**Kick-off: four-finger motorised claw for the teaching-arm range**

Our dealers sell our small robot arms to schools and hobbyists, and they ask for a motorised claw with four fingers. It will be sold as a kit that the learner builds, so its working should be open to view. Plan for 300 a year.

**What it must do**
- Pick up things from 8 to 65 mm wide, round or straight-sided, and bear on straight sides along their height at any width.
- Carry 0.1 kg in any attitude, and keep hold when the power goes off.
- Close fully in 10 s or less when empty.
- Open and close under the user's hand, and stop when the user lets go.
- Survive a few seconds of being driven against a solid object. Pupils will do this.

**What it must fit**
- The arm's wrist plate is flat, with four M3 clearance holes on a 24 mm circle. Midway between them, on a 17 mm circle, stand four pegs, 4.3 mm across and 4 mm high.
- It must also stand on a table by itself.
- Supply is 6 V, from the arm or from four AA cells. The drive may take 2.4 W at most.
- No more than 160 mm tall and 140 mm across at any opening; no more than 150 g with its control, without cells.

**Use and care**
- Dry classrooms at room temperature.
- Built with screwdrivers, small spanners and a soldering iron. A broken finger piece must be replaceable without taking out the motor, as dealers will sell spares.

**Who makes it**

We have a small workshop with printers, a laser cutter, a bench mill, a lathe, a sheet folder and an assembly bench. Outside suppliers offer moulding, castings, turned parts, sheet metal, springs, circuit boards, motors and fasteners.

---

## What the brief asks of the mechanism

Going from 65 to 8 mm, each tip travels 28.5 mm. Holding 0.1 kg by friction takes 0.98 N, so at a friction coefficient of 0.3 the four tips must press with 3.3 N in all. That is little. The harder cases are holding without power, and a pupil who keeps driving against something solid.

## Choosing the layout

| Choice | Taken | Alternative | Why the alternative loses |
|---|---|---|---|
| Holding the grip | Screw and nut | Servo and cranks | A servo needs current to hold |
| Finger | Parallelogram | Single lever | On an 80 mm lever, 28.5 mm of travel tilts the tip by about 21°, so straight work is held by an edge |
| Screw | Motor with the screw as its output shaft | Plain shaft, coupling and separate screw | A 20 mm coupling would raise the claw's greatest height from 141 to 161 mm |
| Hub guidance | Nut and links only | Guide rods | Rods add pieces around a crowded screw; the price is weakness under one-sided loads, which proves too high (see the weak spots) |

The motor stands in a cage of four standoffs on the wrist axis. Its screw points up through the hub. Four drive links join the hub to the fingers, and drawing the hub toward the motor closes them.

## Motor, screw and grip force

An N20 gear motor turns 300 rpm at 6 V. It gives about 0.01 N m steadily and 0.04 N m stalled. On an M3 × 0.5 screw at 20% efficiency:

- Hub force: 2π × 0.2 × 0.01 / 0.0005 = 25 N steady, 100 N stalled.
- Hub speed: 300 × 0.5 / 60 = 2.5 mm/s. The 17.8 mm stroke takes 7.1 s unloaded.
- Lead angle: about 3.4°, under the 6.6° friction angle that even 0.1 friction gives the thread, so the grip stays locked.

Near shut, a tip moves about 4.6 mm for each millimetre of hub travel. A stalled tip therefore presses with 100 / (4 × 4.6) = 5.4 N before pivot friction. Four tips at 0.3 friction hold 6.5 N, against 0.98 N needed.

The screw is 45 mm long. With the claw open, the hub's top is 39 mm above the gearbox face; the stop washer and nut bring that to 43.5 mm.

## Finger geometry

The long links measure 41 mm between pivots, and the inner ones are driven 17 mm from the root. The root pivots stand 18.5 and 30 mm from the axis. The links swing from 41° outward to 10.5° inward. The end teeth are then 75 mm apart open and 6 mm shut, where the edges of the 6 mm thick tips meet.

At the widest lean, the centre lines of neighbouring links close to 11.5 × cos 41.2° = 8.65 mm. That limits link width, and 8 mm leaves 0.65 mm.

## When a pupil keeps the button down

With the claw wide open the drive links lie nearly level and could multiply the force without limit. There the finger's own spring, estimated at 30 N/mm, sets the bound. I take 57 N at a tip, with one opposite pair holding. On a guided hub a lone tip would get twice the pull. The force here grows with the pull to the power 2/3. That makes about 57 × 2^(2/3) = 90 N, and the stresses below grow 1.6 times.

- Drive link: 57 × 41 / 17 = 137 N. Over 15.9 mm² beside a hole, that is 8.6 MPa. A lone tip makes it 14 MPa, more than the 10 MPa or so that acrylic bears lastingly.
- Inner links, at the drive hole: 43 N × 24 mm over two links gives 16.8 MPa of bending. A pull of 290 N adds 9 MPa, so about 26 MPa, and more at the hole's edge. Softer acrylic links would still see 23 MPa. They would bear that briefly but craze if left so, and the self-locking screw keeps the load on until the claw is opened. The long links and the drive links are therefore glass-fibre laminate, which breaks in bending at over 300 MPa, seven times the 41 MPa that a lone tip would cause. It is heavier and dearer than acrylic, and a supplier routs it, as a laser chars it.
- Root bracket: about 0.8 N m tips it outward. The lower jaw alone would see about 45 MPa (800 / 17.6 mm³), at the limit of printed ABS, so its screw must bring in the upper jaw. A lone tip's 1.27 N m would break the lower jaw alone, at 72 MPa; shared by both jaws it gives about 30 MPa (1,270 / 42.6 mm³), which has to be tested with the load left on, as ABS creeps; jaws that give must be made thicker.
- Motor discs: the same 0.8 N m would put 27 MPa (800 / 30 mm³) on the acrylic if the standoffs took none of it. Their share must be worked out, and the discs made of laminate if more than 10 MPa is left.

## Pieces and how they are made

At 300 claws a year there are 4,800 long links and 1,200 tips. That suits cutting and printing without moulds, and the shape can still change.

| Piece | Count | Material | Process | What the process asks |
|---|---|---|---|---|
| Base disc, motor disc | 2 + 2 | Acrylic, 2.5 mm | Laser | Flat outlines; all holes and notches in the cut |
| Long link | 16 | Glass-fibre laminate (FR4), 3 mm | Routed by the circuit-board supplier | One outline for inner and outer links |
| Drive link | 4 | Glass-fibre laminate (FR4), 3 mm | Routed by the circuit-board supplier | As above, 21.2 mm between holes |
| Root bracket | 4 | ABS | Filament printing | Printed on its side, so the jaws bend along the layers |
| Fingertip | 4 | ABS | Filament printing | Printed on its side, for the same reason |
| Hub | 1 | ABS | Filament printing | Solid, bore upward, thin layers for round cross holes |
| Control board | 1 | FR4 | Etched and assembled | All parts on top |

The bracket grips both motor discs in a 5.2 mm mouth, and its body sits in a notch. One M2 screw closes the mouth. The bracket's inner top corner has a 5.5 mm radius: left square, the closing drive link would strike it by up to 1.7 mm; rounded, it clears by about 0.5 mm.

## Pivots that swing and stay together

Each finger pivot is an M2.5 screw in 2.7 mm holes with a nylon-insert nut, run down and backed off by 0.4 mm. Nothing is clamped, so only the nylon keeps the nut on. Links, printed piece and play make 12.4 mm, and the nut 3.5 mm. An 18 mm screw stands 2.1 mm past the nut. A 16 mm one would stand out 0.1 mm, less than its 0.3 mm end chamfer.

At the drive pivot, two 0.75 mm washers on each side centre the drive link between the inner links. The hub's pivot screws form their own threads in the fork cheeks.

Play lets a loaded tip lean back by an estimated 2 to 3°. The heel teeth therefore stand 1 mm behind the end teeth, which takes up about 1.5°.

## Bought parts, wiring and control

I buy the motor with its screw, standoffs, fasteners, washers, brass insert, switches and push connectors. The motor is 26 mm long with its terminals, so 30 mm standoffs leave 4 mm above the base.

Two buttons drive an H-bridge rated 0.85 A, behind a 0.5 A resettable fuse. Bridge and fuse are not in the model yet. The motor draws 0.4 A stalled. Its leads leave between the standoffs, above the wrist pegs, and no wire crosses a moving joint. One push connector joins board and motor, the other the supply. A holder for the cells is not part of the claw.

## Building and mending

1. Solder the motor leads, stack the motor discs and screw the motor on.
2. Add the standoffs and base discs, then the brackets with their screws.
3. Melt the insert into the hub, hang the drive links, and spin the hub down the greased screw. Fit the stop washer and nut.
4. Build each finger: drive pin, inner links, tip, then outer links.

Finger screws come out sideways, so links and tips change with the motor in place. A bracket's screw lies under the hub, so for a bracket the hub comes off first; the motor still stays. For the wrist, the four base screws come out and longer ones enter the standoffs from behind the plate.

## Check against the brief

| Target | Verdict |
|---|---|
| Work 8 to 65 mm wide | Met: 6 to 75 mm at the end teeth |
| Bears along straight sides | To be tested: the linkage keeps tips upright, but play leaves a small tilt |
| 0.1 kg, any attitude | To be tested: 6.5 N of friction calculated |
| Holds without power | Met: 3.4° lead angle against 6.6° friction angle |
| Closes in 10 s | Met: 7.1 s unloaded |
| Hand control, stops on release | Not complete: one button each way, but no bridge on the modelled board |
| Driven against solid work | Not met: the screw bends under a lone tip's load. Still to be tested: 26 MPa in the links and up to 45 MPa in the bracket jaws, or 41 and up to 72 MPa (30 if both jaws share) with a lone tip on a guided hub, and 100 N of thrust on the gearbox. The motor discs' stress is still to be worked out |
| Wrist plate; stands alone | Met: M3 on 24 mm, 4.5 mm peg holes; stands on four screw heads |
| 6 V, 2.4 W | Not shown: 6 × 0.4 = 2.4 W stalled, with no margin for the bridge or the motor's tolerance; the board must limit the current |
| 160 mm tall, 140 mm across | Met: 131 mm tall open and 141 mm as the links pass upright; 122 mm across |
| 150 g | To be checked once the guide rods are sized: 123 g specified, about 136 g with prints counted solid, which leaves 14 g for the rods |
| Open to view | Met: uncovered cage and linkage |
| Hand tools, finger spares | Met: cross-recess screws, 5 and 5.5 mm nuts; no finger piece needs the motor out |
| Dry classroom, room temperature | Met: ABS and acrylic soften only above 80 °C |
| 300 a year | To be worked out: no moulds needed, but 9 × 300 = 2,700 prints must fit the printers' hours |

**Weak spot I can't accept**
- The screw's far end has no bearing. An estimated 6 N on one tip alone would bend it, so work must be gripped by opposite pairs. Pupils won't see to that, and a stalled hub puts 100 / 4.6 = 22 N on a lone tip near shut and 90 N wide open, where the drive link pulls the hub sideways with 90 × 41 / 17 = 217 N. Guide rods must keep this side load off the screw, with footing in the base discs too, as 5 mm of acrylic won't hold it at a height of 30 mm; their size and place have to be worked out. They stop the hub from being spun on, so the motor must draw it down.

**Weak spots still open**
- There are no limit switches, and 0.4 A won't trip the fuse; the user must let go at the end of travel. The board must be made to cut a stalled motor's current.
- The leads hang on their solder joints without strain relief; the base and the board need tie holes for them.

The model that follows still has the unguided hub. Please don't put the kit on sale until the hub is guided, as a pupil could ruin the claw in a first lesson.

design.py (build123d, millimetres) builds the pieces and their assembly, and ends with product, the parts list, where each made piece names the folder of its shop programs. Its other words: bodies: what moves as one, the first standing still; joins: how the copies of a body hold; joints: a tree, each at 0 in the pose drawn; stops: copies that meet at the end of a range; loops: pins that close a linkage; couples: gears, screws, belts and cables; cables: drawn only; order: each copy with the way it comes from, and how far; show: about six seconds of the product at work; beside: lies by the product; yearly: how many are made in a year; spec: the ratings, loads, sizes and flows of such a product; drives: what moves each axis; tools: tool points with their payload.

FILE: design.py
"""Four-finger claw gripper: an N20 gear motor draws a hub along its M3 screw, and four drive links close four parallelogram fingers."""
import math

from build123d import *


UP = (Align.CENTER, Align.CENTER, Align.MIN)
DOWN = (Align.CENTER, Align.CENTER, Align.MAX)
UNDERSIDE = Rot(180, 0, 0)
ABOVE, BELOW = [0, 0, 1], [0, 0, -1]
FINGERS = range(4)

# Stock and fits
SHEET = 3  # black glass-fibre laminate of the links, which bears a lasting load that would craze acrylic
DISC_T = 2.5  # black acrylic of the base discs and the motor discs, which lie as pairs
PRINTED = 6  # thickness of brackets and tips; their filament is ABS, which creeps little under the screws
PLAY = 0.1  # on each face of a link; its lock nut is run down until it seats, and then backed off by 4 x PLAY
FIT = 0.3  # of a printed piece in a cut notch, and on each face of a link in a printed fork
LEAD_IN = 0.5
EDGE_BREAK = 0.3
M3, M3_PITCH, M3_HOLE = 3, 0.5, 3.3
M25, M25_PITCH, M25_PILOT = 2.5, 0.45, 2.1
M2, M2_PITCH, M2_HOLE, M2_PILOT = 2, 0.4, 2.4, 1.7
M16, M16_PITCH, M16_HOLE = 1.6, 0.35, 1.8
PIVOT_HOLE = 2.7  # ISO 273 fine for M2.5: a running fit as drilled in the laminate, and a push fit as it prints, a little small

# Fasteners
HEAD_D, HEAD_H = 5, 1.4
M25_HEAD_D, M25_HEAD_H = 4.7, 1.1
M2_HEAD_D, M2_HEAD_H = 4, 1
M16_HEAD_D, M16_HEAD_H = 3.2, 1.3  # ISO 7045
PIVOT_SCREW_L = 18
FRAME_SCREW_L, HUB_SCREW_L, BRACKET_SCREW_L = 8, 10, 16
MOTOR_SCREW_L = 6  # enters 1: right through the N20's front plate, and short of the 1.5 at which it would touch the gears
LOCK_NUT = dict(d=M25, across_flats=5, hexagon_h=2, height=3.5)  # DIN 985 M2.5
STOP_NUT = dict(d=M3, across_flats=5.5, hexagon_h=2.4, height=4)  # ISO 10511 M3
WASHER_D, WASHER_T = 6, 0.75  # nylon, self-retaining: the bore grips the screw's thread
INSERT_D, INSERT_L = 4, 4
STOP_WASHER_T = 0.5  # the ring under the stop nut, which keeps the hub from binding there; it is self-retaining nylon too

# Motor cage
DISC_D = 34
STANDOFF_AF, STANDOFF_L, STANDOFF_THREAD_L = 4.6, 30, 10
# The wrist face is the base's flat underside, with the standoffs' four M3 threads on a circle of 24. The base screws come out,
# and screws longer by the wrist plate's thickness go in from behind that plate, so that it is clamped flat against the discs.
STANDOFF_R = 12
MOUNT_HOLE_D, MOUNT_HOLE_R = 4.5, 8.5  # they take the wrist plate's pegs, 4.3 across, which centre and clock the claw
NOTCH_R = 13.5  # floor of the notch that a bracket sits in
BRACKET_SCREW_R = 10
Z_BASE = HEAD_H  # the gripper stands on its four base screws
Z_CAGE = Z_BASE + 2 * DISC_T
Z_DECK = Z_CAGE + STANDOFF_L  # underside of the motor discs, and the gearbox's face
DECK_T = 2 * DISC_T

# N20 gear motor, from its face
MOTOR_W, MOTOR_FLATS = 12, 10
GEARBOX_L, CAN_L, CAP_L = 9, 14, 1
MOTOR_BOSS_D, MOTOR_BOSS_H, MOTOR_BOSS_HOLE, MOTOR_HOLES = 4, 0.8, 4.2, 9
FRONT_PLATE_T, PLATE_T, MID_PLATE_Z = 1, 0.7, -5.2
POST_D, POST_AT = 2, (4.4, -3.4)
REAR_BOSS_D, REAR_BOSS_H = 5, 1
CAP_KEY_W, CAP_KEY_L, CAP_KEY_T = 2.6, 1.4, 0.8  # the cap's two keys, in notches of the can
LANCE_W, LANCE_L, LANCE_DEPTH, LANCES_APART = 0.6, 4.5, 0.2, 5
TAG_W, TAG_T, TAG_L, TAGS_APART = 1.5, 0.3, 2, 7
SCREW_L, SCREW_RPM = 45, 300
GEAR_MODULE, GEAR_PIN_D, GEAR_W, GEAR_LINE = 0.15, 1, 0.9, 35
STAGES = [(15, 32, -8.1), (14, 33, -7), (13, 35, -5), (10, 38, -3.4)]  # pinion, wheel, height; 51 to 1

# Finger linkage; r runs out from the screw, heights are over Z_DECK
ROOT_R, ROOT_H = 18.5, 20  # inner root pivot
SPAN = 11.5  # short side of the parallelogram
LINK_L, LINK_W = 41, 8
DRIVE_AT = 17  # drive hole, from the root end of a link
DRIVE_LINK_L = 21.2
EYE_R = LINK_W / 2  # of brackets and tips round a pivot

# Root bracket
JAW_R = 7.3  # inner end of both jaws
UPPER_JAW, LOWER_JAW = 5, 4.4
JAW_PLAY = 0.2  # a push fit on the discs, which the screw draws shut
HEEL_R = 20.5
SHOULDER_H = 15.5
CORNER_R = 1.5
RELIEF_R = 5.5  # of the inner corner, between the links, which the drive link passes as the claw shuts

# Fingertip, from its inner pivot
TIP_L, TIP_FACE, TIP_END_W, TIP_END_R = 43.5, -8, 6.8, 1.2
HEEL_BACK = 1
TOOTH_PITCH, TOOTH_DEPTH, TEETH = 1.6, 0.5, 6
BELLY = 2.6  # depth of the hollow between the two rows of teeth, from the end teeth
TIP_HOLE_D, TIP_HOLE_X, TIP_HOLE_Y, TIP_HOLE_PITCH = 4, -0.7, 10.2, 8.2
END_HOLE_AT = (-3.5, 36.7)
WINDOW_AT, WINDOW_W, WINDOW_H, WINDOW_R = (3.5, 5), 6.6, 14.5, 0.7

# Hub
HUB_H, HUB_R, HUB_PIVOT_R = 9, 12, 8.5
FORK_GAP, FORK_CHEEK = SHEET + 2 * FIT, 2.5
HUB_ARM_W = FORK_GAP + 2 * FORK_CHEEK
FORK_R = HUB_PIVOT_R - EYE_R - FIT
INSERT_HOLE_L = INSERT_L + 1  # with room for the melt
HUB_OPEN = 34.5  # height of the hub's pivots against the stop, just past where the drive links lie level

# Control board and its parts, from the board's middle
BOARD_L, BOARD_W, BOARD_T = 32, 22, 1.2
BOARD_HOLE_D, BOARD_HOLES = 2.2, (26.5, 16.5)
PAD_D, PAD_PITCH, PAD_Y = 3, 5.3, 8
PADS = {lead: ((i - 1.5) * PAD_PITCH, PAD_Y) for i, lead in enumerate(("red", "yellow", "blue", "black"))}
BUTTONS_APART = 16
BOARD_AT, BOARD_TURN = (49.5, -53), -39
SWITCH_W, SWITCH_BODY_H, SWITCH_H, SWITCH_SPAN, SWITCH_LEGS, SWITCH_LEG_W = 6, 3.5, 6, 9, 4.5, 0.7
COVER_T, PEG_D = 0.3, 1
BUTTON_D, BUTTON_IN, BUTTON_TRAVEL = 3.5, 0.8, 0.25

# CH-2 push connector, standing on end
POLE_W, POLE_D, POLE_H, POLE_PITCH = 7.2, 9, 20, 10.3
MOUTH_W, MOUTH_D = 5, 4.4
CLAMP_W, CLAMP_D, CLAMP_T, CLAMP_SUNK = 5.4, 4.8, 0.2, 0.5  # the steel cage in each pole
LEAF_W, LEAF_ROOT, LEAF_TIP, CORE_D = 4.6, 1.5, 6, 0.5  # a leaf at each end, from the mouth, and the bared core that it bites
LEVER_L, LEVER_T, LEVER_W, LEVER_WAIST, LEVER_TILT = 16, 1.2, 7, 5.8, 10
RIB_W, RIB_H, RIB_PITCH, RIBS = 0.5, 0.15, 1.1, 3
HOOK_W, HOOK_H, HOOKS_APART = 1, 1.4, 3.8
EAR_D, EAR_HOLE, EAR_T = 4.4, 2.8, 5
CONNECTORS_AT, CONNECTOR_TURN = [(40.5, 27), (62.5, 46.5)], 26

# Leads
MOTOR_LEAD_D, BOARD_LEAD_D = 1.7, 1.1
LEAD_BEND = 4  # radius of the bow over a connector, in diameters of the lead
INSULATION = {"red": "#b8323a", "black": "#1c1e26", "yellow": "#e6cb45", "blue": "#2538a6"}


def link_lean(height):
    """Angle of the long links from upright, with the hub's pivots at that height."""
    dr, dz = HUB_PIVOT_R - ROOT_R, height - ROOT_H
    reach = math.hypot(dr, dz)
    return math.degrees(math.atan2(dr, dz) + math.acos((DRIVE_AT**2 + reach**2 - DRIVE_LINK_L**2) / (2 * DRIVE_AT * reach)))


def hub_height(lean):
    """Height of the hub's pivots, once they have passed under the drive pivots, with the long links at that angle."""
    r, z = on_link(ROOT_R, DRIVE_AT, lean)
    return z - Z_DECK - math.sqrt(DRIVE_LINK_L**2 - (r - HUB_PIVOT_R) ** 2)


def on_link(root_r, along, lean):
    """The point (r, z) that far up a link."""
    return root_r + along * math.sin(math.radians(lean)), Z_DECK + ROOT_H + along * math.cos(math.radians(lean))


LEAN = link_lean(HUB_OPEN)
INNER_ROOT, OUTER_ROOT = on_link(ROOT_R, 0, LEAN), on_link(ROOT_R + SPAN, 0, LEAN)
INNER_TIP, OUTER_TIP = on_link(ROOT_R, LINK_L, LEAN), on_link(ROOT_R + SPAN, LINK_L, LEAN)
DRIVE_PIVOT = on_link(ROOT_R, DRIVE_AT, LEAN)
HUB_PIVOT = (HUB_PIVOT_R, Z_DECK + HUB_OPEN)
GRIP_POINT = (INNER_TIP[0] + TIP_FACE, INNER_TIP[1] + TIP_L - TEETH * TOOTH_PITCH / 2)
PIVOTS = [INNER_ROOT, OUTER_ROOT, INNER_TIP, OUTER_TIP]
DRIVE_LINK_SLOPE = math.degrees(math.atan2(DRIVE_PIVOT[1] - HUB_PIVOT[1], DRIVE_PIVOT[0] - HUB_PIVOT[0]))
Z_HUB = HUB_PIVOT[1] - HUB_H / 2
Z_STOP = Z_HUB + HUB_H
LINK_IN = PRINTED / 2 + PLAY  # a link's inner and outer face, from the finger's middle plane
LINK_OUT = LINK_IN + SHEET
LEAN_SHUT = math.degrees(math.asin((PRINTED / 2 - TIP_FACE - ROOT_R) / LINK_L))  # the four tips meet at their edges
STROKE = round(HUB_OPEN - hub_height(LEAN_SHUT), 2)
HUB_SPEED = SCREW_RPM * M3_PITCH / 60


def make_base_disc():
    with BuildPart() as disc:
        with BuildSketch():
            Circle(DISC_D / 2)
            with PolarLocations(STANDOFF_R, 4, start_angle=45):
                Circle(M3_HOLE / 2, mode=Mode.SUBTRACT)
            with PolarLocations(MOUNT_HOLE_R, 4):
                Circle(MOUNT_HOLE_D / 2, mode=Mode.SUBTRACT)
        extrude(amount=DISC_T)
    return disc.part


def make_motor_disc():
    with BuildPart() as disc:
        with BuildSketch() as outline:
            Circle(DISC_D / 2)
            with PolarLocations(NOTCH_R, 4):
                Rectangle(DISC_D, PRINTED + FIT, align=(Align.MIN, Align.CENTER), mode=Mode.SUBTRACT)
            mouths = [v for v in outline.vertices() if math.hypot(v.X, v.Y) > DISC_D / 2 - 0.1]
            fillet(mouths, LEAD_IN)
            with PolarLocations(STANDOFF_R, 4, start_angle=45):
                Circle(M3_HOLE / 2, mode=Mode.SUBTRACT)
            with PolarLocations(BRACKET_SCREW_R, 4):
                Circle(M2_HOLE / 2, mode=Mode.SUBTRACT)
            Circle(MOTOR_BOSS_HOLE / 2, mode=Mode.SUBTRACT)  # N20 face: boss and two M1.6 screws
            with PolarLocations(MOTOR_HOLES / 2, 2):
                Circle(M16_HOLE / 2, mode=Mode.SUBTRACT)
        extrude(amount=DISC_T)
    return disc.part


def flat_link(length, *more_holes):
    """A round-ended bar along x, with a pivot hole at each end."""
    with BuildPart() as link:
        with BuildSketch():
            with Locations((length / 2, 0)):
                SlotCenterToCenter(length, LINK_W)
            with Locations(*[(x, 0) for x in (0, *more_holes, length)]):
                Circle(PIVOT_HOLE / 2, mode=Mode.SUBTRACT)
        extrude(amount=SHEET)
    return link.part


def make_link():
    """Inner and outer links are one piece; the outer ones leave the drive hole empty."""
    return flat_link(LINK_L, DRIVE_AT)


def make_drive_link():
    return flat_link(DRIVE_LINK_L)


def led_in(d):
    """The radii of a printed hole and of the lead-in at its mouth."""
    return d / 2, d / 2 + EDGE_BREAK


def make_bracket():
    """Lies flat: x is the radius, y the height over the gearbox's face."""
    inner, outer, top = ROOT_R - EYE_R, ROOT_R + SPAN + EYE_R, ROOT_H + EYE_R
    jaw_top = DECK_T + UPPER_JAW
    with BuildPart() as bracket:
        with BuildSketch() as outline:
            Polygon((JAW_R, -LOWER_JAW), (HEEL_R, -LOWER_JAW), (outer, SHOULDER_H), (outer, top), (inner, top), (inner, jaw_top), (JAW_R, jaw_top), align=None)
            fillet(outline.vertices().sort_by_distance((outer, top))[0], EYE_R)
            fillet(outline.vertices().sort_by_distance((inner, top))[0], RELIEF_R)
            fillet([outline.vertices().sort_by_distance(at)[0] for at in ((HEEL_R, -LOWER_JAW), (outer, SHOULDER_H))], CORNER_R)
            with Locations((NOTCH_R, DECK_T)):  # the jaws' mouth, round both motor discs
                Rectangle(NOTCH_R, DECK_T + JAW_PLAY, align=(Align.MAX, Align.MAX), mode=Mode.SUBTRACT)
            chamfer(outline.vertices().group_by(Axis.X)[0].sort_by(Axis.Y)[1:3], LEAD_IN)
        extrude(amount=PRINTED)
        with Locations((ROOT_R, ROOT_H), (ROOT_R + SPAN, ROOT_H)):
            with Locations(UNDERSIDE, Pos(0, 0, PRINTED)):
                CounterSinkHole(*led_in(PIVOT_HOLE), counter_sink_angle=90)
        with Locations(Plane((BRACKET_SCREW_R, jaw_top, PRINTED / 2), z_dir=(0, 1, 0))):
            CounterSinkHole(*led_in(M2_HOLE), UPPER_JAW, counter_sink_angle=90)
        with Locations(Plane((BRACKET_SCREW_R, -JAW_PLAY, PRINTED / 2), z_dir=(0, 1, 0))):
            CounterSinkHole(*led_in(M2_PILOT), LOWER_JAW, counter_sink_angle=90)  # the screw forms its thread in the lower jaw, and clamps the discs
    return bracket.part


def make_fingertip():
    """Lies flat, with its inner pivot at the origin and its end toward +y."""
    row = (TEETH - 0.5) * TOOTH_PITCH
    heel_teeth = [(TIP_FACE + HEEL_BACK + TOOTH_DEPTH * (1 - i % 2), -EYE_R + i * TOOTH_PITCH / 2) for i in range(2 * TEETH)]
    end_teeth = [(TIP_FACE + TOOTH_DEPTH * (i % 2), TIP_L - row + i * TOOTH_PITCH / 2) for i in range(2 * TEETH)]
    corner = Vector(TIP_FACE + TIP_END_W, TIP_L)
    to_corner = corner - Vector(SPAN, 0)
    touch = math.atan2(to_corner.Y, to_corner.X) - math.acos(EYE_R / to_corner.length)  # where the back leaves the outer eye
    eye = (SPAN + EYE_R * math.cos(touch), EYE_R * math.sin(touch))
    with BuildPart() as tip:
        with BuildSketch() as outline:
            with BuildLine():
                Polyline((SPAN, -EYE_R), *heel_teeth)
                ThreePointArc(heel_teeth[-1], (TIP_FACE + BELLY, (TIP_L - EYE_R) / 2), end_teeth[0])
                Polyline(*end_teeth, corner, eye)
                ThreePointArc(eye, (SPAN + EYE_R, 0), (SPAN, -EYE_R))
            make_face()
            fillet(outline.vertices().sort_by_distance(corner)[0], TIP_END_R)
            with Locations(*[(TIP_HOLE_X, TIP_HOLE_Y + i * TIP_HOLE_PITCH) for i in range(3)], END_HOLE_AT):
                Circle(TIP_HOLE_D / 2, mode=Mode.SUBTRACT)
        extrude(amount=PRINTED)
        with BuildSketch() as window:
            with Locations(WINDOW_AT):
                Polygon((0, 0), (WINDOW_W, 0), (0, WINDOW_H), align=None)
            fillet(window.vertices(), WINDOW_R)
        extrude(amount=PRINTED, mode=Mode.SUBTRACT)
        with BuildSketch(Plane.YZ):  # the lead-in between the links
            with Locations((-EYE_R, 0), (-EYE_R, PRINTED)):
                RegularPolygon(LEAD_IN, 4)
        extrude(amount=SPAN + EYE_R, both=True, mode=Mode.SUBTRACT)
        with Locations((0, 0), (SPAN, 0)):
            with Locations(UNDERSIDE, Pos(0, 0, PRINTED)):
                CounterSinkHole(*led_in(PIVOT_HOLE), counter_sink_angle=90)
    return tip.part


def make_hub():
    with BuildPart() as hub:
        with BuildSketch() as outline:
            Rectangle(2 * HUB_R, HUB_ARM_W)
            Rectangle(HUB_ARM_W, 2 * HUB_R)
            with PolarLocations(FORK_R, 4):
                Rectangle(HUB_R, FORK_GAP, align=(Align.MIN, Align.CENTER), mode=Mode.SUBTRACT)
            chamfer([v for v in outline.vertices() if max(abs(v.X), abs(v.Y)) > HUB_R - 0.1 and min(abs(v.X), abs(v.Y)) < FORK_GAP], EDGE_BREAK)
        extrude(amount=HUB_H)
        with Locations(UNDERSIDE):
            CounterSinkHole(*led_in(M3_HOLE), counter_sink_angle=90)
        with Locations((0, 0, HUB_H)):  # the travelling nut, an M3 insert, is melted in flush
            CounterSinkHole(*led_in(INSERT_D), INSERT_HOLE_L, counter_sink_angle=90)
        with PolarLocations(HUB_PIVOT_R, 4):  # each pivot screw forms its thread in both cheeks
            with Locations(*[Plane((0, t, HUB_H / 2), z_dir=(0, -1, 0)) for t in (-HUB_ARM_W / 2, FORK_GAP / 2)]):
                CounterSinkHole(*led_in(M25_PILOT), FORK_CHEEK, counter_sink_angle=90)
    return hub.part


def make_board():
    with BuildPart() as board:
        with BuildSketch():
            Rectangle(BOARD_L, BOARD_W)
            with GridLocations(*BOARD_HOLES, 2, 2):
                Circle(BOARD_HOLE_D / 2, mode=Mode.SUBTRACT)
        extrude(amount=BOARD_T)
    return board.part


def cross_screw(d, length, head_d, head_h, edge):
    with BuildPart() as screw:
        Cylinder(head_d / 2, head_h, align=UP)
        fillet(screw.edges().sort_by(Axis.Z)[-1], edge)
        Cylinder(d / 2, length, align=DOWN)
        chamfer(screw.edges().sort_by(Axis.Z)[0], 0.12 * d)
        for turn in (0, 90):  # the cross recess
            with BuildSketch(Plane.XZ.rotated((0, 0, turn))):
                Polygon((-0.3 * head_d, head_h), (-0.08 * head_d, 0), (0.08 * head_d, 0), (0.3 * head_d, head_h), align=None)
            extrude(amount=0.07 * head_d, both=True, mode=Mode.SUBTRACT)
    return screw.part


def make_pivot_screw():
    return cross_screw(M25, PIVOT_SCREW_L, M25_HEAD_D, M25_HEAD_H, 0.3)


def make_frame_screw():
    return cross_screw(M3, FRAME_SCREW_L, HEAD_D, HEAD_H, 0.4)


def make_hub_screw():
    return cross_screw(M25, HUB_SCREW_L, M25_HEAD_D, M25_HEAD_H, 0.3)


def make_bracket_screw():
    return cross_screw(M2, BRACKET_SCREW_L, M2_HEAD_D, M2_HEAD_H, 0.3)


def make_motor_screw():
    return cross_screw(M16, MOTOR_SCREW_L, M16_HEAD_D, M16_HEAD_H, 0.7)


def hexagon_bar(across_flats, length):
    """Hexagon bar with turned ends, flats toward y."""
    with BuildPart() as bar:
        Cylinder(0.59 * across_flats, length, align=UP)
        chamfer(bar.edges().filter_by(GeomType.CIRCLE), 0.08 * across_flats)
        with BuildSketch():
            RegularPolygon(across_flats / 2, 6, major_radius=False)
        extrude(amount=length, mode=Mode.INTERSECT)
    return bar.part


def make_travelling_nut():
    with BuildPart() as insert:
        Cylinder(INSERT_D / 2, INSERT_L, align=DOWN)
        Hole(M3 / 2)
    return insert.part


def nylon_insert_nut(d, across_flats, hexagon_h, height):
    with BuildPart() as nut:
        add(hexagon_bar(across_flats, hexagon_h))
        Cylinder((across_flats - EDGE_BREAK) / 2, height, align=UP)
        fillet(nut.faces().sort_by(Axis.Z)[-1].edges(), 0.5)
        with Locations((0, 0, height)):  # the nylon ring lies sunk in the rolled rim
            CounterBoreHole(d / 2, d / 2 + 0.4, EDGE_BREAK)
    return nut.part


def make_lock_nut():
    return nylon_insert_nut(**LOCK_NUT)


def make_stop_nut():
    return nylon_insert_nut(**STOP_NUT)


def retaining_washer(d, thickness):
    with BuildPart() as washer:
        Cylinder(WASHER_D / 2, thickness, align=UP)
        Hole(d / 2)
    return washer.part


def make_washer():
    return retaining_washer(M25, WASHER_T)


def make_stop_washer():
    return retaining_washer(M3, STOP_WASHER_T)


def make_standoff():
    with BuildPart() as standoff:
        add(hexagon_bar(STANDOFF_AF, STANDOFF_L))
        with Locations((0, 0, 0), (0, 0, STANDOFF_L - STANDOFF_THREAD_L)):
            Cylinder(M3 / 2, STANDOFF_THREAD_L, align=UP, mode=Mode.SUBTRACT)
    return standoff.part


def gear_pins():
    """The two layshafts, on either side of the output."""
    first, second = (GEAR_MODULE * (STAGES[i][0] + STAGES[i][1]) / 2 for i in (0, 2))
    return Vector(first, 0).rotate(Axis.Z, GEAR_LINE), Vector(-second, 0).rotate(Axis.Z, GEAR_LINE)


def wheel_outline(teeth):
    with BuildSketch() as wheel:
        Circle(GEAR_MODULE * (teeth / 2 - 1.25))
        with PolarLocations(GEAR_MODULE * (teeth - 1) / 2, teeth):
            Rectangle(3 * GEAR_MODULE, 1.4 * GEAR_MODULE)
    return wheel.sketch


def make_gearbox():
    with BuildPart() as gearbox:
        Box(MOTOR_W, MOTOR_FLATS, FRONT_PLATE_T, align=DOWN)
        with Locations((0, 0, MID_PLATE_Z), (0, 0, PLATE_T - GEARBOX_L)):
            Box(MOTOR_W, MOTOR_FLATS, PLATE_T, align=DOWN)
        with Locations(POST_AT, -Vector(POST_AT)):
            Cylinder(POST_D / 2, GEARBOX_L, align=DOWN)
        Cylinder(MOTOR_BOSS_D / 2, MOTOR_BOSS_H, align=UP)  # the output's bush
        Hole(M3 / 2 + 0.02)
        with Locations(*gear_pins()):
            Hole(GEAR_PIN_D / 2)
        with PolarLocations(MOTOR_HOLES / 2, 2):
            Hole(M16 / 2, FRONT_PLATE_T)
    return gearbox.part


def make_gear_train():
    first, second = gear_pins()
    middle = Vector(0, 0)
    with BuildPart() as train:
        with Locations(first, second):
            Cylinder(GEAR_PIN_D / 2, GEARBOX_L, align=DOWN)
        below = -GEARBOX_L
        for (pinion, wheel, z), pinion_at, wheel_at in zip(STAGES, (middle, first, middle, second), (first, middle, second, None)):
            with Locations(pinion_at + Vector(0, 0, below)):
                Cylinder(GEAR_MODULE * (pinion / 2 - 1.25 * (wheel_at is None)), z + GEAR_W - below, align=UP)
            if wheel_at is not None:
                with BuildSketch(Plane.XY.offset(z)):
                    with Locations(wheel_at):
                        add(wheel_outline(wheel))
                extrude(amount=GEAR_W)
            below = z
    return train.part


def make_lead_screw():
    """The gearbox's output: last wheel, thrust collar and the M3 thread, all on one shaft."""
    _, teeth, z = STAGES[-1]
    with BuildPart() as shaft:
        with BuildSketch(Plane.XY.offset(z)):
            add(wheel_outline(teeth))
        extrude(amount=GEAR_W)
        with Locations((0, 0, z)):
            Cylinder(MOTOR_BOSS_D / 2, -z - FRONT_PLATE_T, align=UP)
            Cylinder(M3 / 2, SCREW_L - z, align=UP)
        chamfer(shaft.edges().sort_by(Axis.Z)[-1], EDGE_BREAK)
    return shaft.part


def can_outline():
    with BuildSketch() as can:
        Circle(MOTOR_W / 2)
        Rectangle(MOTOR_W + 1, MOTOR_FLATS, mode=Mode.INTERSECT)
    return can.sketch


def cap_keys():
    with BuildSketch(Plane.XY.offset(-GEARBOX_L - CAN_L)) as keys:
        add(can_outline())
        Rectangle(MOTOR_W + 1, CAP_KEY_W, mode=Mode.INTERSECT)
        Circle(MOTOR_W / 2 - CAP_KEY_T, mode=Mode.SUBTRACT)
    return keys.sketch


def make_motor_can():
    with BuildPart() as can:
        with BuildSketch(Plane.XY.offset(-GEARBOX_L)):
            add(can_outline())
        extrude(amount=-CAN_L)
        extrude(cap_keys(), amount=CAP_KEY_L, mode=Mode.SUBTRACT)
        with Locations((0, 0, -GEARBOX_L - CAN_L / 2)):
            with GridLocations(LANCES_APART, MOTOR_FLATS, 2, 2):  # the lances that hold the magnets
                Box(LANCE_W, 2 * LANCE_DEPTH, LANCE_L, mode=Mode.SUBTRACT)
    return can.part


def make_motor_cap():
    with BuildPart() as cap:
        with BuildSketch(Plane.XY.offset(-GEARBOX_L - CAN_L)):
            add(can_outline())
        extrude(amount=-CAP_L)
        extrude(cap_keys(), amount=CAP_KEY_L)
        with Locations((0, 0, -GEARBOX_L - CAN_L - CAP_L)):
            Cylinder(REAR_BOSS_D / 2, REAR_BOSS_H, align=DOWN)
    return cap.part


def make_motor_tag():
    with BuildPart() as tag:
        Box(TAG_T, TAG_W, TAG_L, align=DOWN)
    return tag.part


def make_switch():
    side = SWITCH_W / 2
    leg = [(side - 0.3, 1), (side - 0.3, 1.3), (side + 0.7, 1.3), (side + 0.7, 0.3), (SWITCH_SPAN / 2, 0.3), (SWITCH_SPAN / 2, 0), (side + 0.4, 0), (side + 0.4, 1)]
    with BuildPart() as body:
        Box(SWITCH_W, SWITCH_W, SWITCH_BODY_H - COVER_T, align=UP)
        with Locations((0, 0, SWITCH_BODY_H)):
            with GridLocations(SWITCH_LEGS, SWITCH_LEGS, 2, 2):  # the pegs that rivet the cover on
                Cylinder(PEG_D / 3, COVER_T, align=DOWN)
                Cylinder(PEG_D / 2, COVER_T, align=UP)
            Hole(BUTTON_D / 2 + 0.1, BUTTON_IN + 2 * BUTTON_TRAVEL)
        for y in (-SWITCH_LEGS / 2, SWITCH_LEGS / 2):
            with BuildSketch(Plane.XZ.offset(y)):
                with BuildLine():
                    Polyline(*leg, close=True)
                make_face()
                mirror(about=Plane.YZ)
            extrude(amount=SWITCH_LEG_W / 2, both=True)
    return body.part


def make_switch_cover():
    with BuildPart() as cover:
        with BuildSketch(Plane.XY.offset(SWITCH_BODY_H)):
            Rectangle(SWITCH_W, SWITCH_W)
            Circle(BUTTON_D / 2 + 0.1, mode=Mode.SUBTRACT)
            with GridLocations(SWITCH_LEGS, SWITCH_LEGS, 2, 2):
                Circle(PEG_D / 3, mode=Mode.SUBTRACT)
        extrude(amount=-COVER_T)
    return cover.part


def make_button():
    with BuildPart() as button:
        with Locations((0, 0, SWITCH_H)):
            Cylinder(BUTTON_D / 2, SWITCH_H - SWITCH_BODY_H + BUTTON_IN, align=DOWN)
        fillet(button.edges().sort_by(Axis.Z)[-1], 0.4)
    return button.part


def lever_outline():
    """Round at both ends and waisted between them, from its hinge toward -y."""
    r = LEVER_W / 2
    with BuildSketch() as lever:
        with BuildLine():
            for side in (-1, 1):
                ThreePointArc((side * r, -r), (side * LEVER_WAIST / 2, -LEVER_L / 2), (side * r, r - LEVER_L))
            ThreePointArc((-r, -r), (0, 0), (r, -r))
            ThreePointArc((-r, r - LEVER_L), (0, -LEVER_L), (r, r - LEVER_L))
        make_face()
    return lever.sketch


def make_connector():
    """Two poles joined by a screw ear, each with a press lever on its -y side."""
    hinge = Plane((0, LEVER_T / 2 - POLE_D / 2, LEVER_L), x_dir=(1, 0, 0), z_dir=(0, -1, 0)).rotated((-LEVER_TILT, 0, 0))
    with BuildPart() as housing:
        with GridLocations(POLE_PITCH, 0, 2, 1):
            Box(POLE_W, POLE_D, POLE_H, align=UP)
        fillet(housing.edges().filter_by(Axis.Z), 0.6)
        with Locations((0, POLE_D / 2 - EAR_T / 2 - 1, POLE_H / 2)):
            Cylinder(EAR_D / 2, EAR_T, rotation=(90, 0, 0))
            Cylinder(EAR_HOLE / 2, EAR_T, rotation=(90, 0, 0), mode=Mode.SUBTRACT)
        with BuildSketch(hinge):
            with GridLocations(POLE_PITCH, 0, 2, 1):
                add(lever_outline())
        extrude(amount=LEVER_T)
        with BuildSketch(hinge.offset(LEVER_T)):  # the ribs across each lever
            with Locations((0, -LEVER_W / 2)):
                with GridLocations(POLE_PITCH, RIB_PITCH, 2, RIBS):
                    Rectangle(MOUTH_W, RIB_W)
        extrude(amount=RIB_H)
        with Locations((0, -POLE_D / 2, LEVER_L + 1)):  # the windows that each clamp's two hooks latch in
            with GridLocations(POLE_PITCH, 0, 2, 1):
                with GridLocations(HOOKS_APART, 0, 2, 1):
                    Box(HOOK_W, POLE_D - MOUTH_D, HOOK_H, mode=Mode.SUBTRACT)
        with GridLocations(POLE_PITCH, 0, 2, 1):
            Box(MOUTH_W, MOUTH_D, POLE_H, align=UP, mode=Mode.SUBTRACT)
            with Locations((0, 0, CLAMP_SUNK)):
                Box(CLAMP_W, CLAMP_D, POLE_H - 2 * CLAMP_SUNK, align=UP, mode=Mode.SUBTRACT)
    return housing.part


def make_wire_clamp():
    """A pole's steel cage, with a leaf at each end that presses the wires onto its back."""
    roof, edge = CLAMP_T - CLAMP_D / 2, CLAMP_D / 2 - CLAMP_T - CORE_D
    with BuildPart() as clamp:
        with BuildSketch(Plane.XY.offset(CLAMP_SUNK)):
            Rectangle(CLAMP_W, CLAMP_D)
            Rectangle(CLAMP_W - 2 * CLAMP_T, CLAMP_D - 2 * CLAMP_T, mode=Mode.SUBTRACT)
        extrude(amount=POLE_H - 2 * CLAMP_SUNK)
        with BuildSketch(Plane.YZ):
            Polygon((roof, LEAF_ROOT), (edge, LEAF_TIP), (edge - CLAMP_T, LEAF_TIP + CLAMP_T), (roof, LEAF_ROOT + 2 * CLAMP_T), align=None)
            mirror(about=Plane.ZX.offset(POLE_H / 2))
        extrude(amount=LEAF_W / 2, both=True)
    return clamp.part


def on_finger(k, at, t, facing=-1, turn=0):
    """On finger k at (r, z), t anticlockwise of its middle plane; the piece's z points anticlockwise (facing 1) or clockwise (-1)."""
    return Rot(0, 0, 90 * k) * Pos(at[0], t, at[1]) * Rot(-90 * facing, 0, 0) * Rot(0, 0, turn)


def between_fingers(k, z):
    return Rot(0, 0, 90 * k + 45) * Pos(STANDOFF_R, 0, z)

DECK = Pos(0, 0, Z_DECK)
BOARD = Pos(*BOARD_AT) * Rot(0, 0, BOARD_TURN)
SWITCHES = [BOARD * Pos(side * BUTTONS_APART / 2, 0, BOARD_T) for side in (-1, 1)]
CONNECTORS = [Pos(*at) * Rot(0, 0, CONNECTOR_TURN) for at in CONNECTORS_AT]
POLES = [connector * Pos(side * POLE_PITCH / 2, 0) for connector in CONNECTORS for side in (-1, 1)]
TAGS = [DECK * Pos(side * TAGS_APART / 2, 0, -GEARBOX_L - CAN_L - CAP_L) for side in (1, -1)]
WASHERS = [side * (SHEET / 2 + i * WASHER_T) for side in (-1, 1) for i in (0, 1)]

if __name__ == "__main__":
    base_disc, motor_disc, link, drive_link = make_base_disc(), make_motor_disc(), make_link(), make_drive_link()
    bracket, fingertip, hub, board = make_bracket(), make_fingertip(), make_hub(), make_board()
    pivot_screw, frame_screw, hub_screw = make_pivot_screw(), make_frame_screw(), make_hub_screw()
    bracket_screw, motor_screw = make_bracket_screw(), make_motor_screw()
    travelling_nut, stop_washer, stop_nut = make_travelling_nut(), make_stop_washer(), make_stop_nut()
    lock_nut, washer, standoff = make_lock_nut(), make_washer(), make_standoff()
    gearbox, gear_train, lead_screw = make_gearbox(), make_gear_train(), make_lead_screw()
    motor_can, motor_cap, motor_tag = make_motor_can(), make_motor_cap(), make_motor_tag()
    switch, switch_cover, button = make_switch(), make_switch_cover(), make_button()
    connector, wire_clamp = make_connector(), make_wire_clamp()
    assembly = Compound(children=[
        *[Pos(0, 0, Z_BASE + i * DISC_T) * base_disc for i in (0, 1)],  # Base disc
        *[between_fingers(k, Z_CAGE) * Rot(0, 0, 30) * standoff for k in FINGERS],  # Standoff
        *[DECK * Pos(0, 0, i * DISC_T) * motor_disc for i in (0, 1)],  # Motor disc
        *[between_fingers(k, Z_DECK + DECK_T) * frame_screw for k in FINGERS],  # Frame screw
        *[between_fingers(k, Z_BASE) * UNDERSIDE * frame_screw for k in FINGERS],  # Frame screw
        DECK * gearbox,  # Gearbox-1
        DECK * gear_train,  # Gear train-1
        DECK * motor_can,  # Motor can-1
        DECK * motor_cap,  # Motor cap-1
        *[place * motor_tag for place in TAGS],  # Motor tag
        DECK * lead_screw,  # Lead screw-1
        *[DECK * Pos(side * MOTOR_HOLES / 2, 0, DECK_T) * motor_screw for side in (1, -1)],  # Motor screw
        *[on_finger(k, (0, Z_DECK), PRINTED / 2) * bracket for k in FINGERS],  # Root bracket
        *[DECK * Rot(0, 0, 90 * k) * Pos(BRACKET_SCREW_R, 0, DECK_T + UPPER_JAW) * bracket_screw for k in FINGERS],  # Bracket screw
        Pos(0, 0, Z_HUB) * hub,  # Hub-1
        Pos(0, 0, Z_STOP) * travelling_nut,  # Travelling nut-1
        *[on_finger(k, HUB_PIVOT, -HUB_ARM_W / 2) * hub_screw for k in FINGERS],  # Hub screw
        *[on_finger(k, HUB_PIVOT, SHEET / 2, turn=DRIVE_LINK_SLOPE) * drive_link for k in FINGERS],  # Drive link
        *[on_finger(k, root, t, turn=90 - LEAN) * link for k in FINGERS for root in (INNER_ROOT, OUTER_ROOT) for t in (-LINK_IN, LINK_OUT)],  # Link
        *[on_finger(k, INNER_TIP, PRINTED / 2) * fingertip for k in FINGERS],  # Fingertip
        *[on_finger(k, at, LINK_OUT + PLAY, facing=1) * pivot_screw for k in FINGERS for at in PIVOTS],  # Pivot screw
        *[on_finger(k, DRIVE_PIVOT, -LINK_OUT) * pivot_screw for k in FINGERS],  # Pivot screw
        *[on_finger(k, at, -LINK_OUT - PLAY, turn=30) * lock_nut for k in FINGERS for at in PIVOTS],  # Lock nut
        *[on_finger(k, DRIVE_PIVOT, LINK_OUT, facing=1) * lock_nut for k in FINGERS],  # Lock nut
        *[on_finger(k, DRIVE_PIVOT, t, facing=math.copysign(1, t)) * washer for k in FINGERS for t in WASHERS],  # Washer
        Pos(0, 0, Z_STOP) * stop_washer,  # Stop washer-1
        Pos(0, 0, Z_STOP + STOP_WASHER_T) * stop_nut,  # Stop nut-1
        BOARD * board,  # Control board-1
        *[place * switch for place in SWITCHES],  # Switch
        *[place * switch_cover for place in SWITCHES],  # Switch cover
        *[place * button for place in SWITCHES],  # Button
        *[place * connector for place in CONNECTORS],  # Push connector
        *[place * wire_clamp for place in POLES],  # Wire clamp
    ])


def copies(piece, *numbers):
    return [f"{piece}-{n}" for n in numbers]


def point(place, *at):
    return [round(v, 3) for v in (place * Pos(*at)).position]


def pivot(k, at):
    return {"at": point(on_finger(k, at, 0), 0, 0, 0), "axis": way(k, 0, 1)}


def way(k, outward, anticlockwise):
    return point(Rot(0, 0, 90 * k), outward, anticlockwise, 0)


def thread(d, pitch, top, bottom, male=True, x=0):
    return {"male": male, "d": d, "pitch": pitch, "from": [x, 0, top], "to": [x, 0, bottom]}


def lead(d, colour, start, heading, route, pole, side):
    """A lead from its solder joint through the route's points. Given a pole, it goes on in a bow into the left (-1) or right (1) of the upper mouth, under the leaf."""
    stops = [Vector(start), *map(Vector, route)]
    end = [(stops[-1], stops[-1] - stops[-2])]
    if pole:
        mouth, bite = (Vector(point(pole, side * MOUTH_W / 4, (MOUTH_D - d) / 2, POLE_H - depth)) for depth in (-1, LEAF_TIP - CORE_D))
        inward = Vector(mouth.X - stops[-1].X, mouth.Y - stops[-1].Y).normalized()
        stops.append(mouth + (Vector(ABOVE) - inward) * LEAD_BEND * d)
        end = [(stops[-1], inward), (mouth, BELOW), (bite, BELOW)]
    run = [(b, (c - b).normalized() + (b - a).normalized()) for a, b, c in zip(stops, stops[1:], stops[2:])]
    return {"d": d, "finish": f"{INSULATION[colour]} plastic", "through": [["frame", list(at), list(Vector(to).normalized())] for at, to in [(start, heading), *run, *end]]}


def motor_lead(colour, tag, *route, pole):
    start = point(tag, 0, 0, -TAG_L / 2)
    return lead(MOTOR_LEAD_D, colour, start, (0, -1, 0) if start[0] > 0 else (-1, 0, 0), route, pole, -1)


def board_lead(colour, *route, pole=None):
    return lead(BOARD_LEAD_D, colour, point(BOARD, *PADS[colour], BOARD_T + BOARD_LEAD_D / 2), point(Rot(0, 0, BOARD_TURN), 0, 1, 0.05), route, pole, 1)


bodies = {
    "frame": [],
    "screw": ["Lead screw-1", "Stop washer-1", "Stop nut-1"],
    "hub": ["Hub-1", "Travelling nut-1", *copies("Hub screw", 1, 2, 3, 4)],
    "close button": ["Button-1"],
    "open button": ["Button-2"],
}
joints = [
    # Open, the hollows of the tips are 80 apart and the end teeth 75; shut, the end teeth are 6 apart.
    {"name": "grip", "type": "slide", "on": "frame", "moves": "hub", "at": [0, 0, HUB_PIVOT[1]], "axis": [0, 0, -1], "range": [0, STROKE]},
    {"name": "screw", "type": "hinge", "on": "frame", "moves": "screw", "at": [0, 0, Z_DECK], "axis": [0, 0, 1]},
    *[{"name": name, "type": "slide", "on": "frame", "moves": name, "at": point(place, 0, 0, SWITCH_H), "axis": [0, 0, -1], "range": [0, BUTTON_TRAVEL]}
      for name, place in zip(("close button", "open button"), SWITCHES)],
]
PIVOT_TRAVEL = PIVOT_SCREW_L + 2  # draws a pivot screw clear of its first link
loops, finger_steps = [], []
for k in FINGERS:
    n, first = k + 1, 4 * k + 1
    inner, outer, tip, drive = (f"{name} {n}" for name in ("inner links", "outer links", "tip", "drive link"))
    bodies[inner] = [*copies("Link", first, first + 1), f"Pivot screw-{16 + n}", f"Lock nut-{16 + n}", *copies("Washer", *range(first, first + 4))]
    bodies[outer] = copies("Link", first + 2, first + 3)
    bodies[tip] = [f"Fingertip-{n}", *copies("Pivot screw", first + 2, first + 3), *copies("Lock nut", first + 2, first + 3)]
    bodies[drive] = [f"Drive link-{n}"]
    joints += [
        {"name": f"inner root {n}", "type": "hinge", "on": "frame", "moves": inner, **pivot(k, INNER_ROOT)},
        {"name": f"outer root {n}", "type": "hinge", "on": "frame", "moves": outer, **pivot(k, OUTER_ROOT)},
        {"name": f"tip pivot {n}", "type": "hinge", "on": inner, "moves": tip, **pivot(k, INNER_TIP)},
        {"name": f"hub pivot {n}", "type": "hinge", "on": "hub", "moves": drive, **pivot(k, HUB_PIVOT)},
    ]
    loops += [{"between": [drive, inner], **pivot(k, DRIVE_PIVOT)}, {"between": [outer, tip], **pivot(k, OUTER_TIP)}]
    left, right = way(k, 0, 1), way(k, 0, -1)
    # Each washer and each clockwise link goes onto a screw that is already there, so that only one loose thing is held at a time.
    finger_steps += [
        {"group": f"drive pin {n}", "steps": [
            {"put": [f"Pivot screw-{16 + n}"]},
            *[{"put": [name], "from": left, "travel": PIVOT_TRAVEL} for name in (f"Link-{first}", *copies("Washer", first + 1, first))],
        ]},
        {"put": [f"@drive pin {n}"], "from": right, "travel": 14},
        *[{"put": [name], "from": left, "travel": 12} for name in copies("Washer", first + 2, first + 3)],
        {"group": f"root pin {n}", "steps": [  # built aside, as the next finger's screw tip stands close to a spindle's jaws
            {"put": [f"Link-{first + 1}"]},
            {"put": [f"Pivot screw-{first}"], "from": left, "travel": PIVOT_TRAVEL},
        ]},
        {"put": [f"@root pin {n}"], "from": left, "travel": PIVOT_TRAVEL - SHEET},
        {"put": [f"Lock nut-{16 + n}"], "from": left, "travel": 12},
        {"put": [f"Lock nut-{first}"], "from": right, "travel": 8},
        {"put": [f"Fingertip-{n}"], "from": ABOVE, "travel": 12},
        {"put": [f"Pivot screw-{first + 2}"], "from": left, "travel": PIVOT_TRAVEL},
        {"put": [f"Lock nut-{first + 2}"], "from": right, "travel": 8},
        {"group": f"outer pins {n}", "steps": [
            {"put": [f"Link-{first + 3}"]},
            {"put": copies("Pivot screw", first + 1, first + 3), "from": left, "travel": PIVOT_TRAVEL},
        ]},
        {"put": [f"@outer pins {n}"], "from": left, "travel": PIVOT_TRAVEL - SHEET},
        {"put": [f"Link-{first + 2}"], "from": right, "travel": 10},
        {"put": copies("Lock nut", first + 1, first + 3), "from": right, "travel": 8},
    ]

MOTOR = "micro metal gear motor N20, 6 V, 300 rpm, with M3 x 45 lead screw shaft"
SWITCH = "tactile switch 6 x 6 x 6, surface mount, 1.6 N"
CONNECTOR = "push wire connector CH-2, 2 poles, 10 A"
ACRYLIC, LAMINATE, FILAMENT = "#14161b plastic", "#1b1d1f plastic", "#23262d plastic"

product = {
    "name": "Four-finger lead-screw claw gripper",
    "yearly": 300,
    "pieces": {
        "Base disc": {"folder": "base_disc", "material": "acrylic", "finish": ACRYLIC},
        "Motor disc": {"folder": "motor_disc", "material": "acrylic", "finish": ACRYLIC},
        "Link": {"folder": "link", "material": "FR4", "finish": LAMINATE},
        "Drive link": {"folder": "drive_link", "material": "FR4", "finish": LAMINATE},
        "Root bracket": {"folder": "bracket", "material": "ABS", "finish": FILAMENT},
        "Fingertip": {"folder": "fingertip", "material": "ABS", "finish": FILAMENT},
        "Hub": {"folder": "hub", "material": "ABS", "finish": FILAMENT},
        "Control board": {"folder": "board", "material": "FR4", "finish": "green plastic"},
        "Gearbox": {"bought": MOTOR, "material": "brass", "finish": "brass", "grams": 2.5,
                    "threads": [thread(M16, M16_PITCH, 0, -FRONT_PLATE_T, False, side * MOTOR_HOLES / 2) for side in (1, -1)]},
        "Gear train": {"bought": MOTOR, "material": "steel", "finish": "steel", "grams": 0.6},
        "Motor can": {"bought": MOTOR, "material": "steel", "finish": "zinc steel", "grams": 5.5},
        "Motor cap": {"bought": MOTOR, "material": "pa6", "finish": "black plastic", "grams": 0.3},
        "Motor tag": {"bought": MOTOR, "material": "brass", "finish": "brass", "grams": 0.01},
        "Lead screw": {"bought": MOTOR, "material": "steel", "finish": "#6f6d68 steel", "grams": 2.4, "threads": [thread(M3, M3_PITCH, MOTOR_BOSS_H + 1, SCREW_L)]},
        "Standoff": {"bought": "hexagon standoff M3 x 30, female-female, 4.6 across flats, brass", "material": "brass", "finish": "brass", "grams": 3.6,
                     "threads": [thread(M3, M3_PITCH, 0, STANDOFF_THREAD_L, False), thread(M3, M3_PITCH, STANDOFF_L, STANDOFF_L - STANDOFF_THREAD_L, False)]},
        "Pivot screw": {"bought": f"low-head screw M2.5 x {PIVOT_SCREW_L}, cross recess", "material": "steel", "finish": "nickel", "grams": 0.66, "threads": [thread(M25, M25_PITCH, 0, -PIVOT_SCREW_L)]},
        "Frame screw": {"bought": "low-head screw M3 x 8, cross recess, with nylon locking patch", "material": "steel", "finish": "nickel", "grams": 0.52, "threads": [thread(M3, M3_PITCH, 0, -FRAME_SCREW_L)]},
        "Hub screw": {"bought": "low-head thread-forming screw M2.5 x 10, cross recess", "material": "steel", "finish": "nickel", "grams": 0.42, "threads": [thread(M25, -M25_PITCH, 0, -HUB_SCREW_L)]},
        "Bracket screw": {"bought": "low-head thread-forming screw M2 x 16, cross recess", "material": "steel", "finish": "nickel", "grams": 0.37, "threads": [thread(M2, -M2_PITCH, 0, -BRACKET_SCREW_L)]},
        "Motor screw": {"bought": "pan head screw M1.6 x 6, cross recess, with locking coat to its tip", "material": "steel", "finish": "zinc steel", "grams": 0.14, "threads": [thread(M16, M16_PITCH, 0, -MOTOR_SCREW_L)]},
        "Lock nut": {"bought": "nylon-insert nut DIN 985 M2.5", "material": "steel", "finish": "zinc steel", "grams": 0.33, "threads": [thread(M25, M25_PITCH, 0, LOCK_NUT["height"] - EDGE_BREAK, False)]},
        "Stop nut": {"bought": "ISO10511 M3"},
        "Travelling nut": {"bought": "INSERT M3x4"},
        "Stop washer": {"bought": "self-retaining washer M3, 6 x 0.5, nylon", "material": "pa6", "finish": "white plastic", "grams": 0.012},
        "Washer": {"bought": "self-retaining washer M2.5, 6 x 0.75, nylon", "material": "pa6", "finish": "white plastic", "grams": 0.02},
        "Switch": {"bought": SWITCH, "material": "pa6", "finish": "black plastic", "grams": 0.2},
        "Switch cover": {"bought": SWITCH, "material": "steel", "finish": "steel", "grams": 0.05},
        "Button": {"bought": SWITCH, "material": "pom", "finish": "dark grey plastic", "grams": 0.06},
        "Push connector": {"bought": CONNECTOR, "material": "pp", "finish": "white plastic", "grams": 1.5},
        "Wire clamp": {"bought": CONNECTOR, "material": "steel", "finish": "blackened steel", "grams": 0.4},
    },
    "bodies": bodies,
    "joins": [
        ["Travelling nut-1", "Hub-1", "press"],  # melted in
        *[[name, "Control board-1", "solder"] for name in copies("Switch", 1, 2)],
    ],
    "joints": joints,
    "loops": loops,
    "couples": [{"follows": "screw", "drive": "grip", "ratio": 360 / M3_PITCH, "between": ["Lead screw-1", "Travelling nut-1"]}],  # it is the screw that drives
    "stops": [{"joint": "grip", "at": 0, "between": ["Hub-1", "Stop washer-1"]}, {"joint": "grip", "at": STROKE, "between": ["Fingertip-1", "Fingertip-2"]}],
    # Red and black supply leads - 0.5 A resettable fuse - H-bridge (ZXBM5210, 0.85 A) - yellow and blue leads - connector 1 -
    # red and black motor leads - motor.
    # Each button drives one input of the bridge; with both let go the motor has no current, and the screw holds the grip.
    # A pole's two leads lie side by side under its upper leaf. The motor's leads pass 4 over the base, clear of its holes.
    "cables": [
        board_lead("red", (58, -26, 2.5), (74, -3, 1.8), (88, 24, 0.6)),
        board_lead("black", (64, -38, 1), (71, -8, 0.6), (76, 21, 0.6)),
        board_lead("yellow", (58, -35, 4.5), (76, -22, 5.5), (94, -21, 5), (113, -28, 4.5), (130, -39, 2.5), (150, -41, 0.7), (160, -21, 0.7),
                   (148, 18, 0.7), (112, 62, 0.7), (72, 89, 0.7), (41, 81, 2), (28, 52, 10), pole=POLES[0]),
        board_lead("blue", (63, -37, 3), (78, -12, 5), (92, -4, 4.5), (112, -9, 4.5), (130, -20, 2.5), (144, -20, 0.7), (149, -6, 0.7),
                   (138, 22, 0.7), (108, 58, 0.7), (72, 83, 0.7), (47, 77, 1.5), (39, 54, 9), pole=POLES[1]),
        motor_lead("red", TAGS[0], (1.5, -8, 11.4), (-7, -15, 11), (-32, -20, 6), (-62, -28, 3.5), (-83, -17, 4), (-84, 6, 9),
                   (-55, 32, 4), (-22, 54, 1.2), (4, 61, 1.5), (21, 50, 6), pole=POLES[0]),
        motor_lead("black", TAGS[1], (-11, 0, 11.4), (-20, -2, 10.5), (-40, -9, 4), (-55, -18, 1.4), (-71, -27, 1), (-92, -21, 1), (-96, 8, 1),
                   (-60, 39, 1.2), (-25, 61, 1), (10, 70, 1.5), (31, 57, 6), pole=POLES[1]),
    ],
    "drives": [{"joint": "grip", "by": ["Gearbox-1", "Lead screw-1"], "rated": 25, "peak": 100, "speed": HUB_SPEED}],  # 0.01 and 0.04 N m through a greased screw, 20% efficient; speed without load
    "tools": [{"on": "Fingertip-1", "at": point(on_finger(0, GRIP_POINT, 0), 0, 0, 0), "payload_kg": 0.1}],
    "beside": ["Control board-1", *[name for piece in ("Switch", "Switch cover", "Button") for name in copies(piece, 1, 2)], "Push connector-2", *copies("Wire clamp", 3, 4)],
    "order": [
        {"put": ["Motor disc-1"]},
        {"put": ["Motor disc-2"], "from": ABOVE, "travel": 10},
        {"put": ["Gearbox-1", "Gear train-1", "Motor can-1", "Motor cap-1", *copies("Motor tag", 1, 2), "Lead screw-1"], "from": BELOW, "travel": 50},
        {"put": copies("Motor screw", 1, 2), "from": ABOVE, "travel": 45},
        {"put": copies("Standoff", 1, 2, 3, 4), "from": BELOW, "travel": 30},
        {"put": copies("Frame screw", 1, 2, 3, 4), "from": ABOVE, "travel": 15},
        {"put": ["Base disc-2"], "from": BELOW, "travel": 10},
        {"put": ["Base disc-1"], "from": BELOW, "travel": 10},
        {"put": copies("Frame screw", 5, 6, 7, 8), "from": BELOW, "travel": 15},
        *[{"put": [f"Root bracket-{k + 1}"], "from": way(k, 1, 0), "travel": 15} for k in FINGERS],
        {"put": copies("Bracket screw", 1, 2, 3, 4), "from": ABOVE, "travel": 20},
        {"group": "carrier", "steps": [
            {"put": ["Hub-1"]},
            {"put": ["Travelling nut-1"], "from": ABOVE, "travel": 10},
            *[{"put": [f"Drive link-{k + 1}"], "from": way(k, 1, 0), "travel": 10} for k in FINGERS],
            *[{"put": [f"Hub screw-{k + 1}"], "from": way(k, 0, -1), "travel": 12} for k in FINGERS],
        ]},
        {"put": ["@carrier"], "from": ABOVE, "travel": 20},  # the screw is greased, and the carrier spun down it
        *[{"put": [name], "from": ABOVE, "travel": 12} for name in ("Stop washer-1", "Stop nut-1")],
        *finger_steps,
        {"put": ["Control board-1"], "from": ABOVE, "travel": 10},
        *[{"put": [f"Switch-{n}", f"Switch cover-{n}", f"Button-{n}"], "from": ABOVE, "travel": 10} for n in (1, 2)],
        *[{"put": [f"Push connector-{n}", *copies("Wire clamp", 2 * n - 1, 2 * n)], "from": ABOVE, "travel": 25} for n in (1, 2)],
    ],
    "show": [
        {"move": {"close button": BUTTON_TRAVEL}, "seconds": 0.2},
        {"move": {"grip": STROKE}, "seconds": STROKE / HUB_SPEED, "steady": True},
        {"move": {"close button": 0}, "seconds": 1},  # the screw holds the grip without current
        {"move": {"open button": BUTTON_TRAVEL}, "seconds": 1},
        {"move": {"grip": 0}, "seconds": STROKE / HUB_SPEED, "steady": True},
        {"move": {"open button": 0}, "seconds": 0.2},
    ],
    "spec": {
        "grams": 116 + 7,
        "size": [None, None, 130],
        "volts": 6,
        "watts": 2.4,
        "mates": [["Base disc-1", f"PCD {2 * STANDOFF_R}"]],
        # The most that a tip can get: the motor stalled on rigid work as wide as the claw opens, held by one opposite pair. The drive links
        # are near dead centre there, and the finger's own spring of 30 N/mm bounds the force. Shared by four it is 36 N, and near shut 5.
        "loads": [{"on": f"Fingertip-{k + 1}", "newtons": 57, "way": way(k, 1, 0), "at": point(on_finger(k, GRIP_POINT, 0), 0, 0, 0)} for k in FINGERS],
    },
}
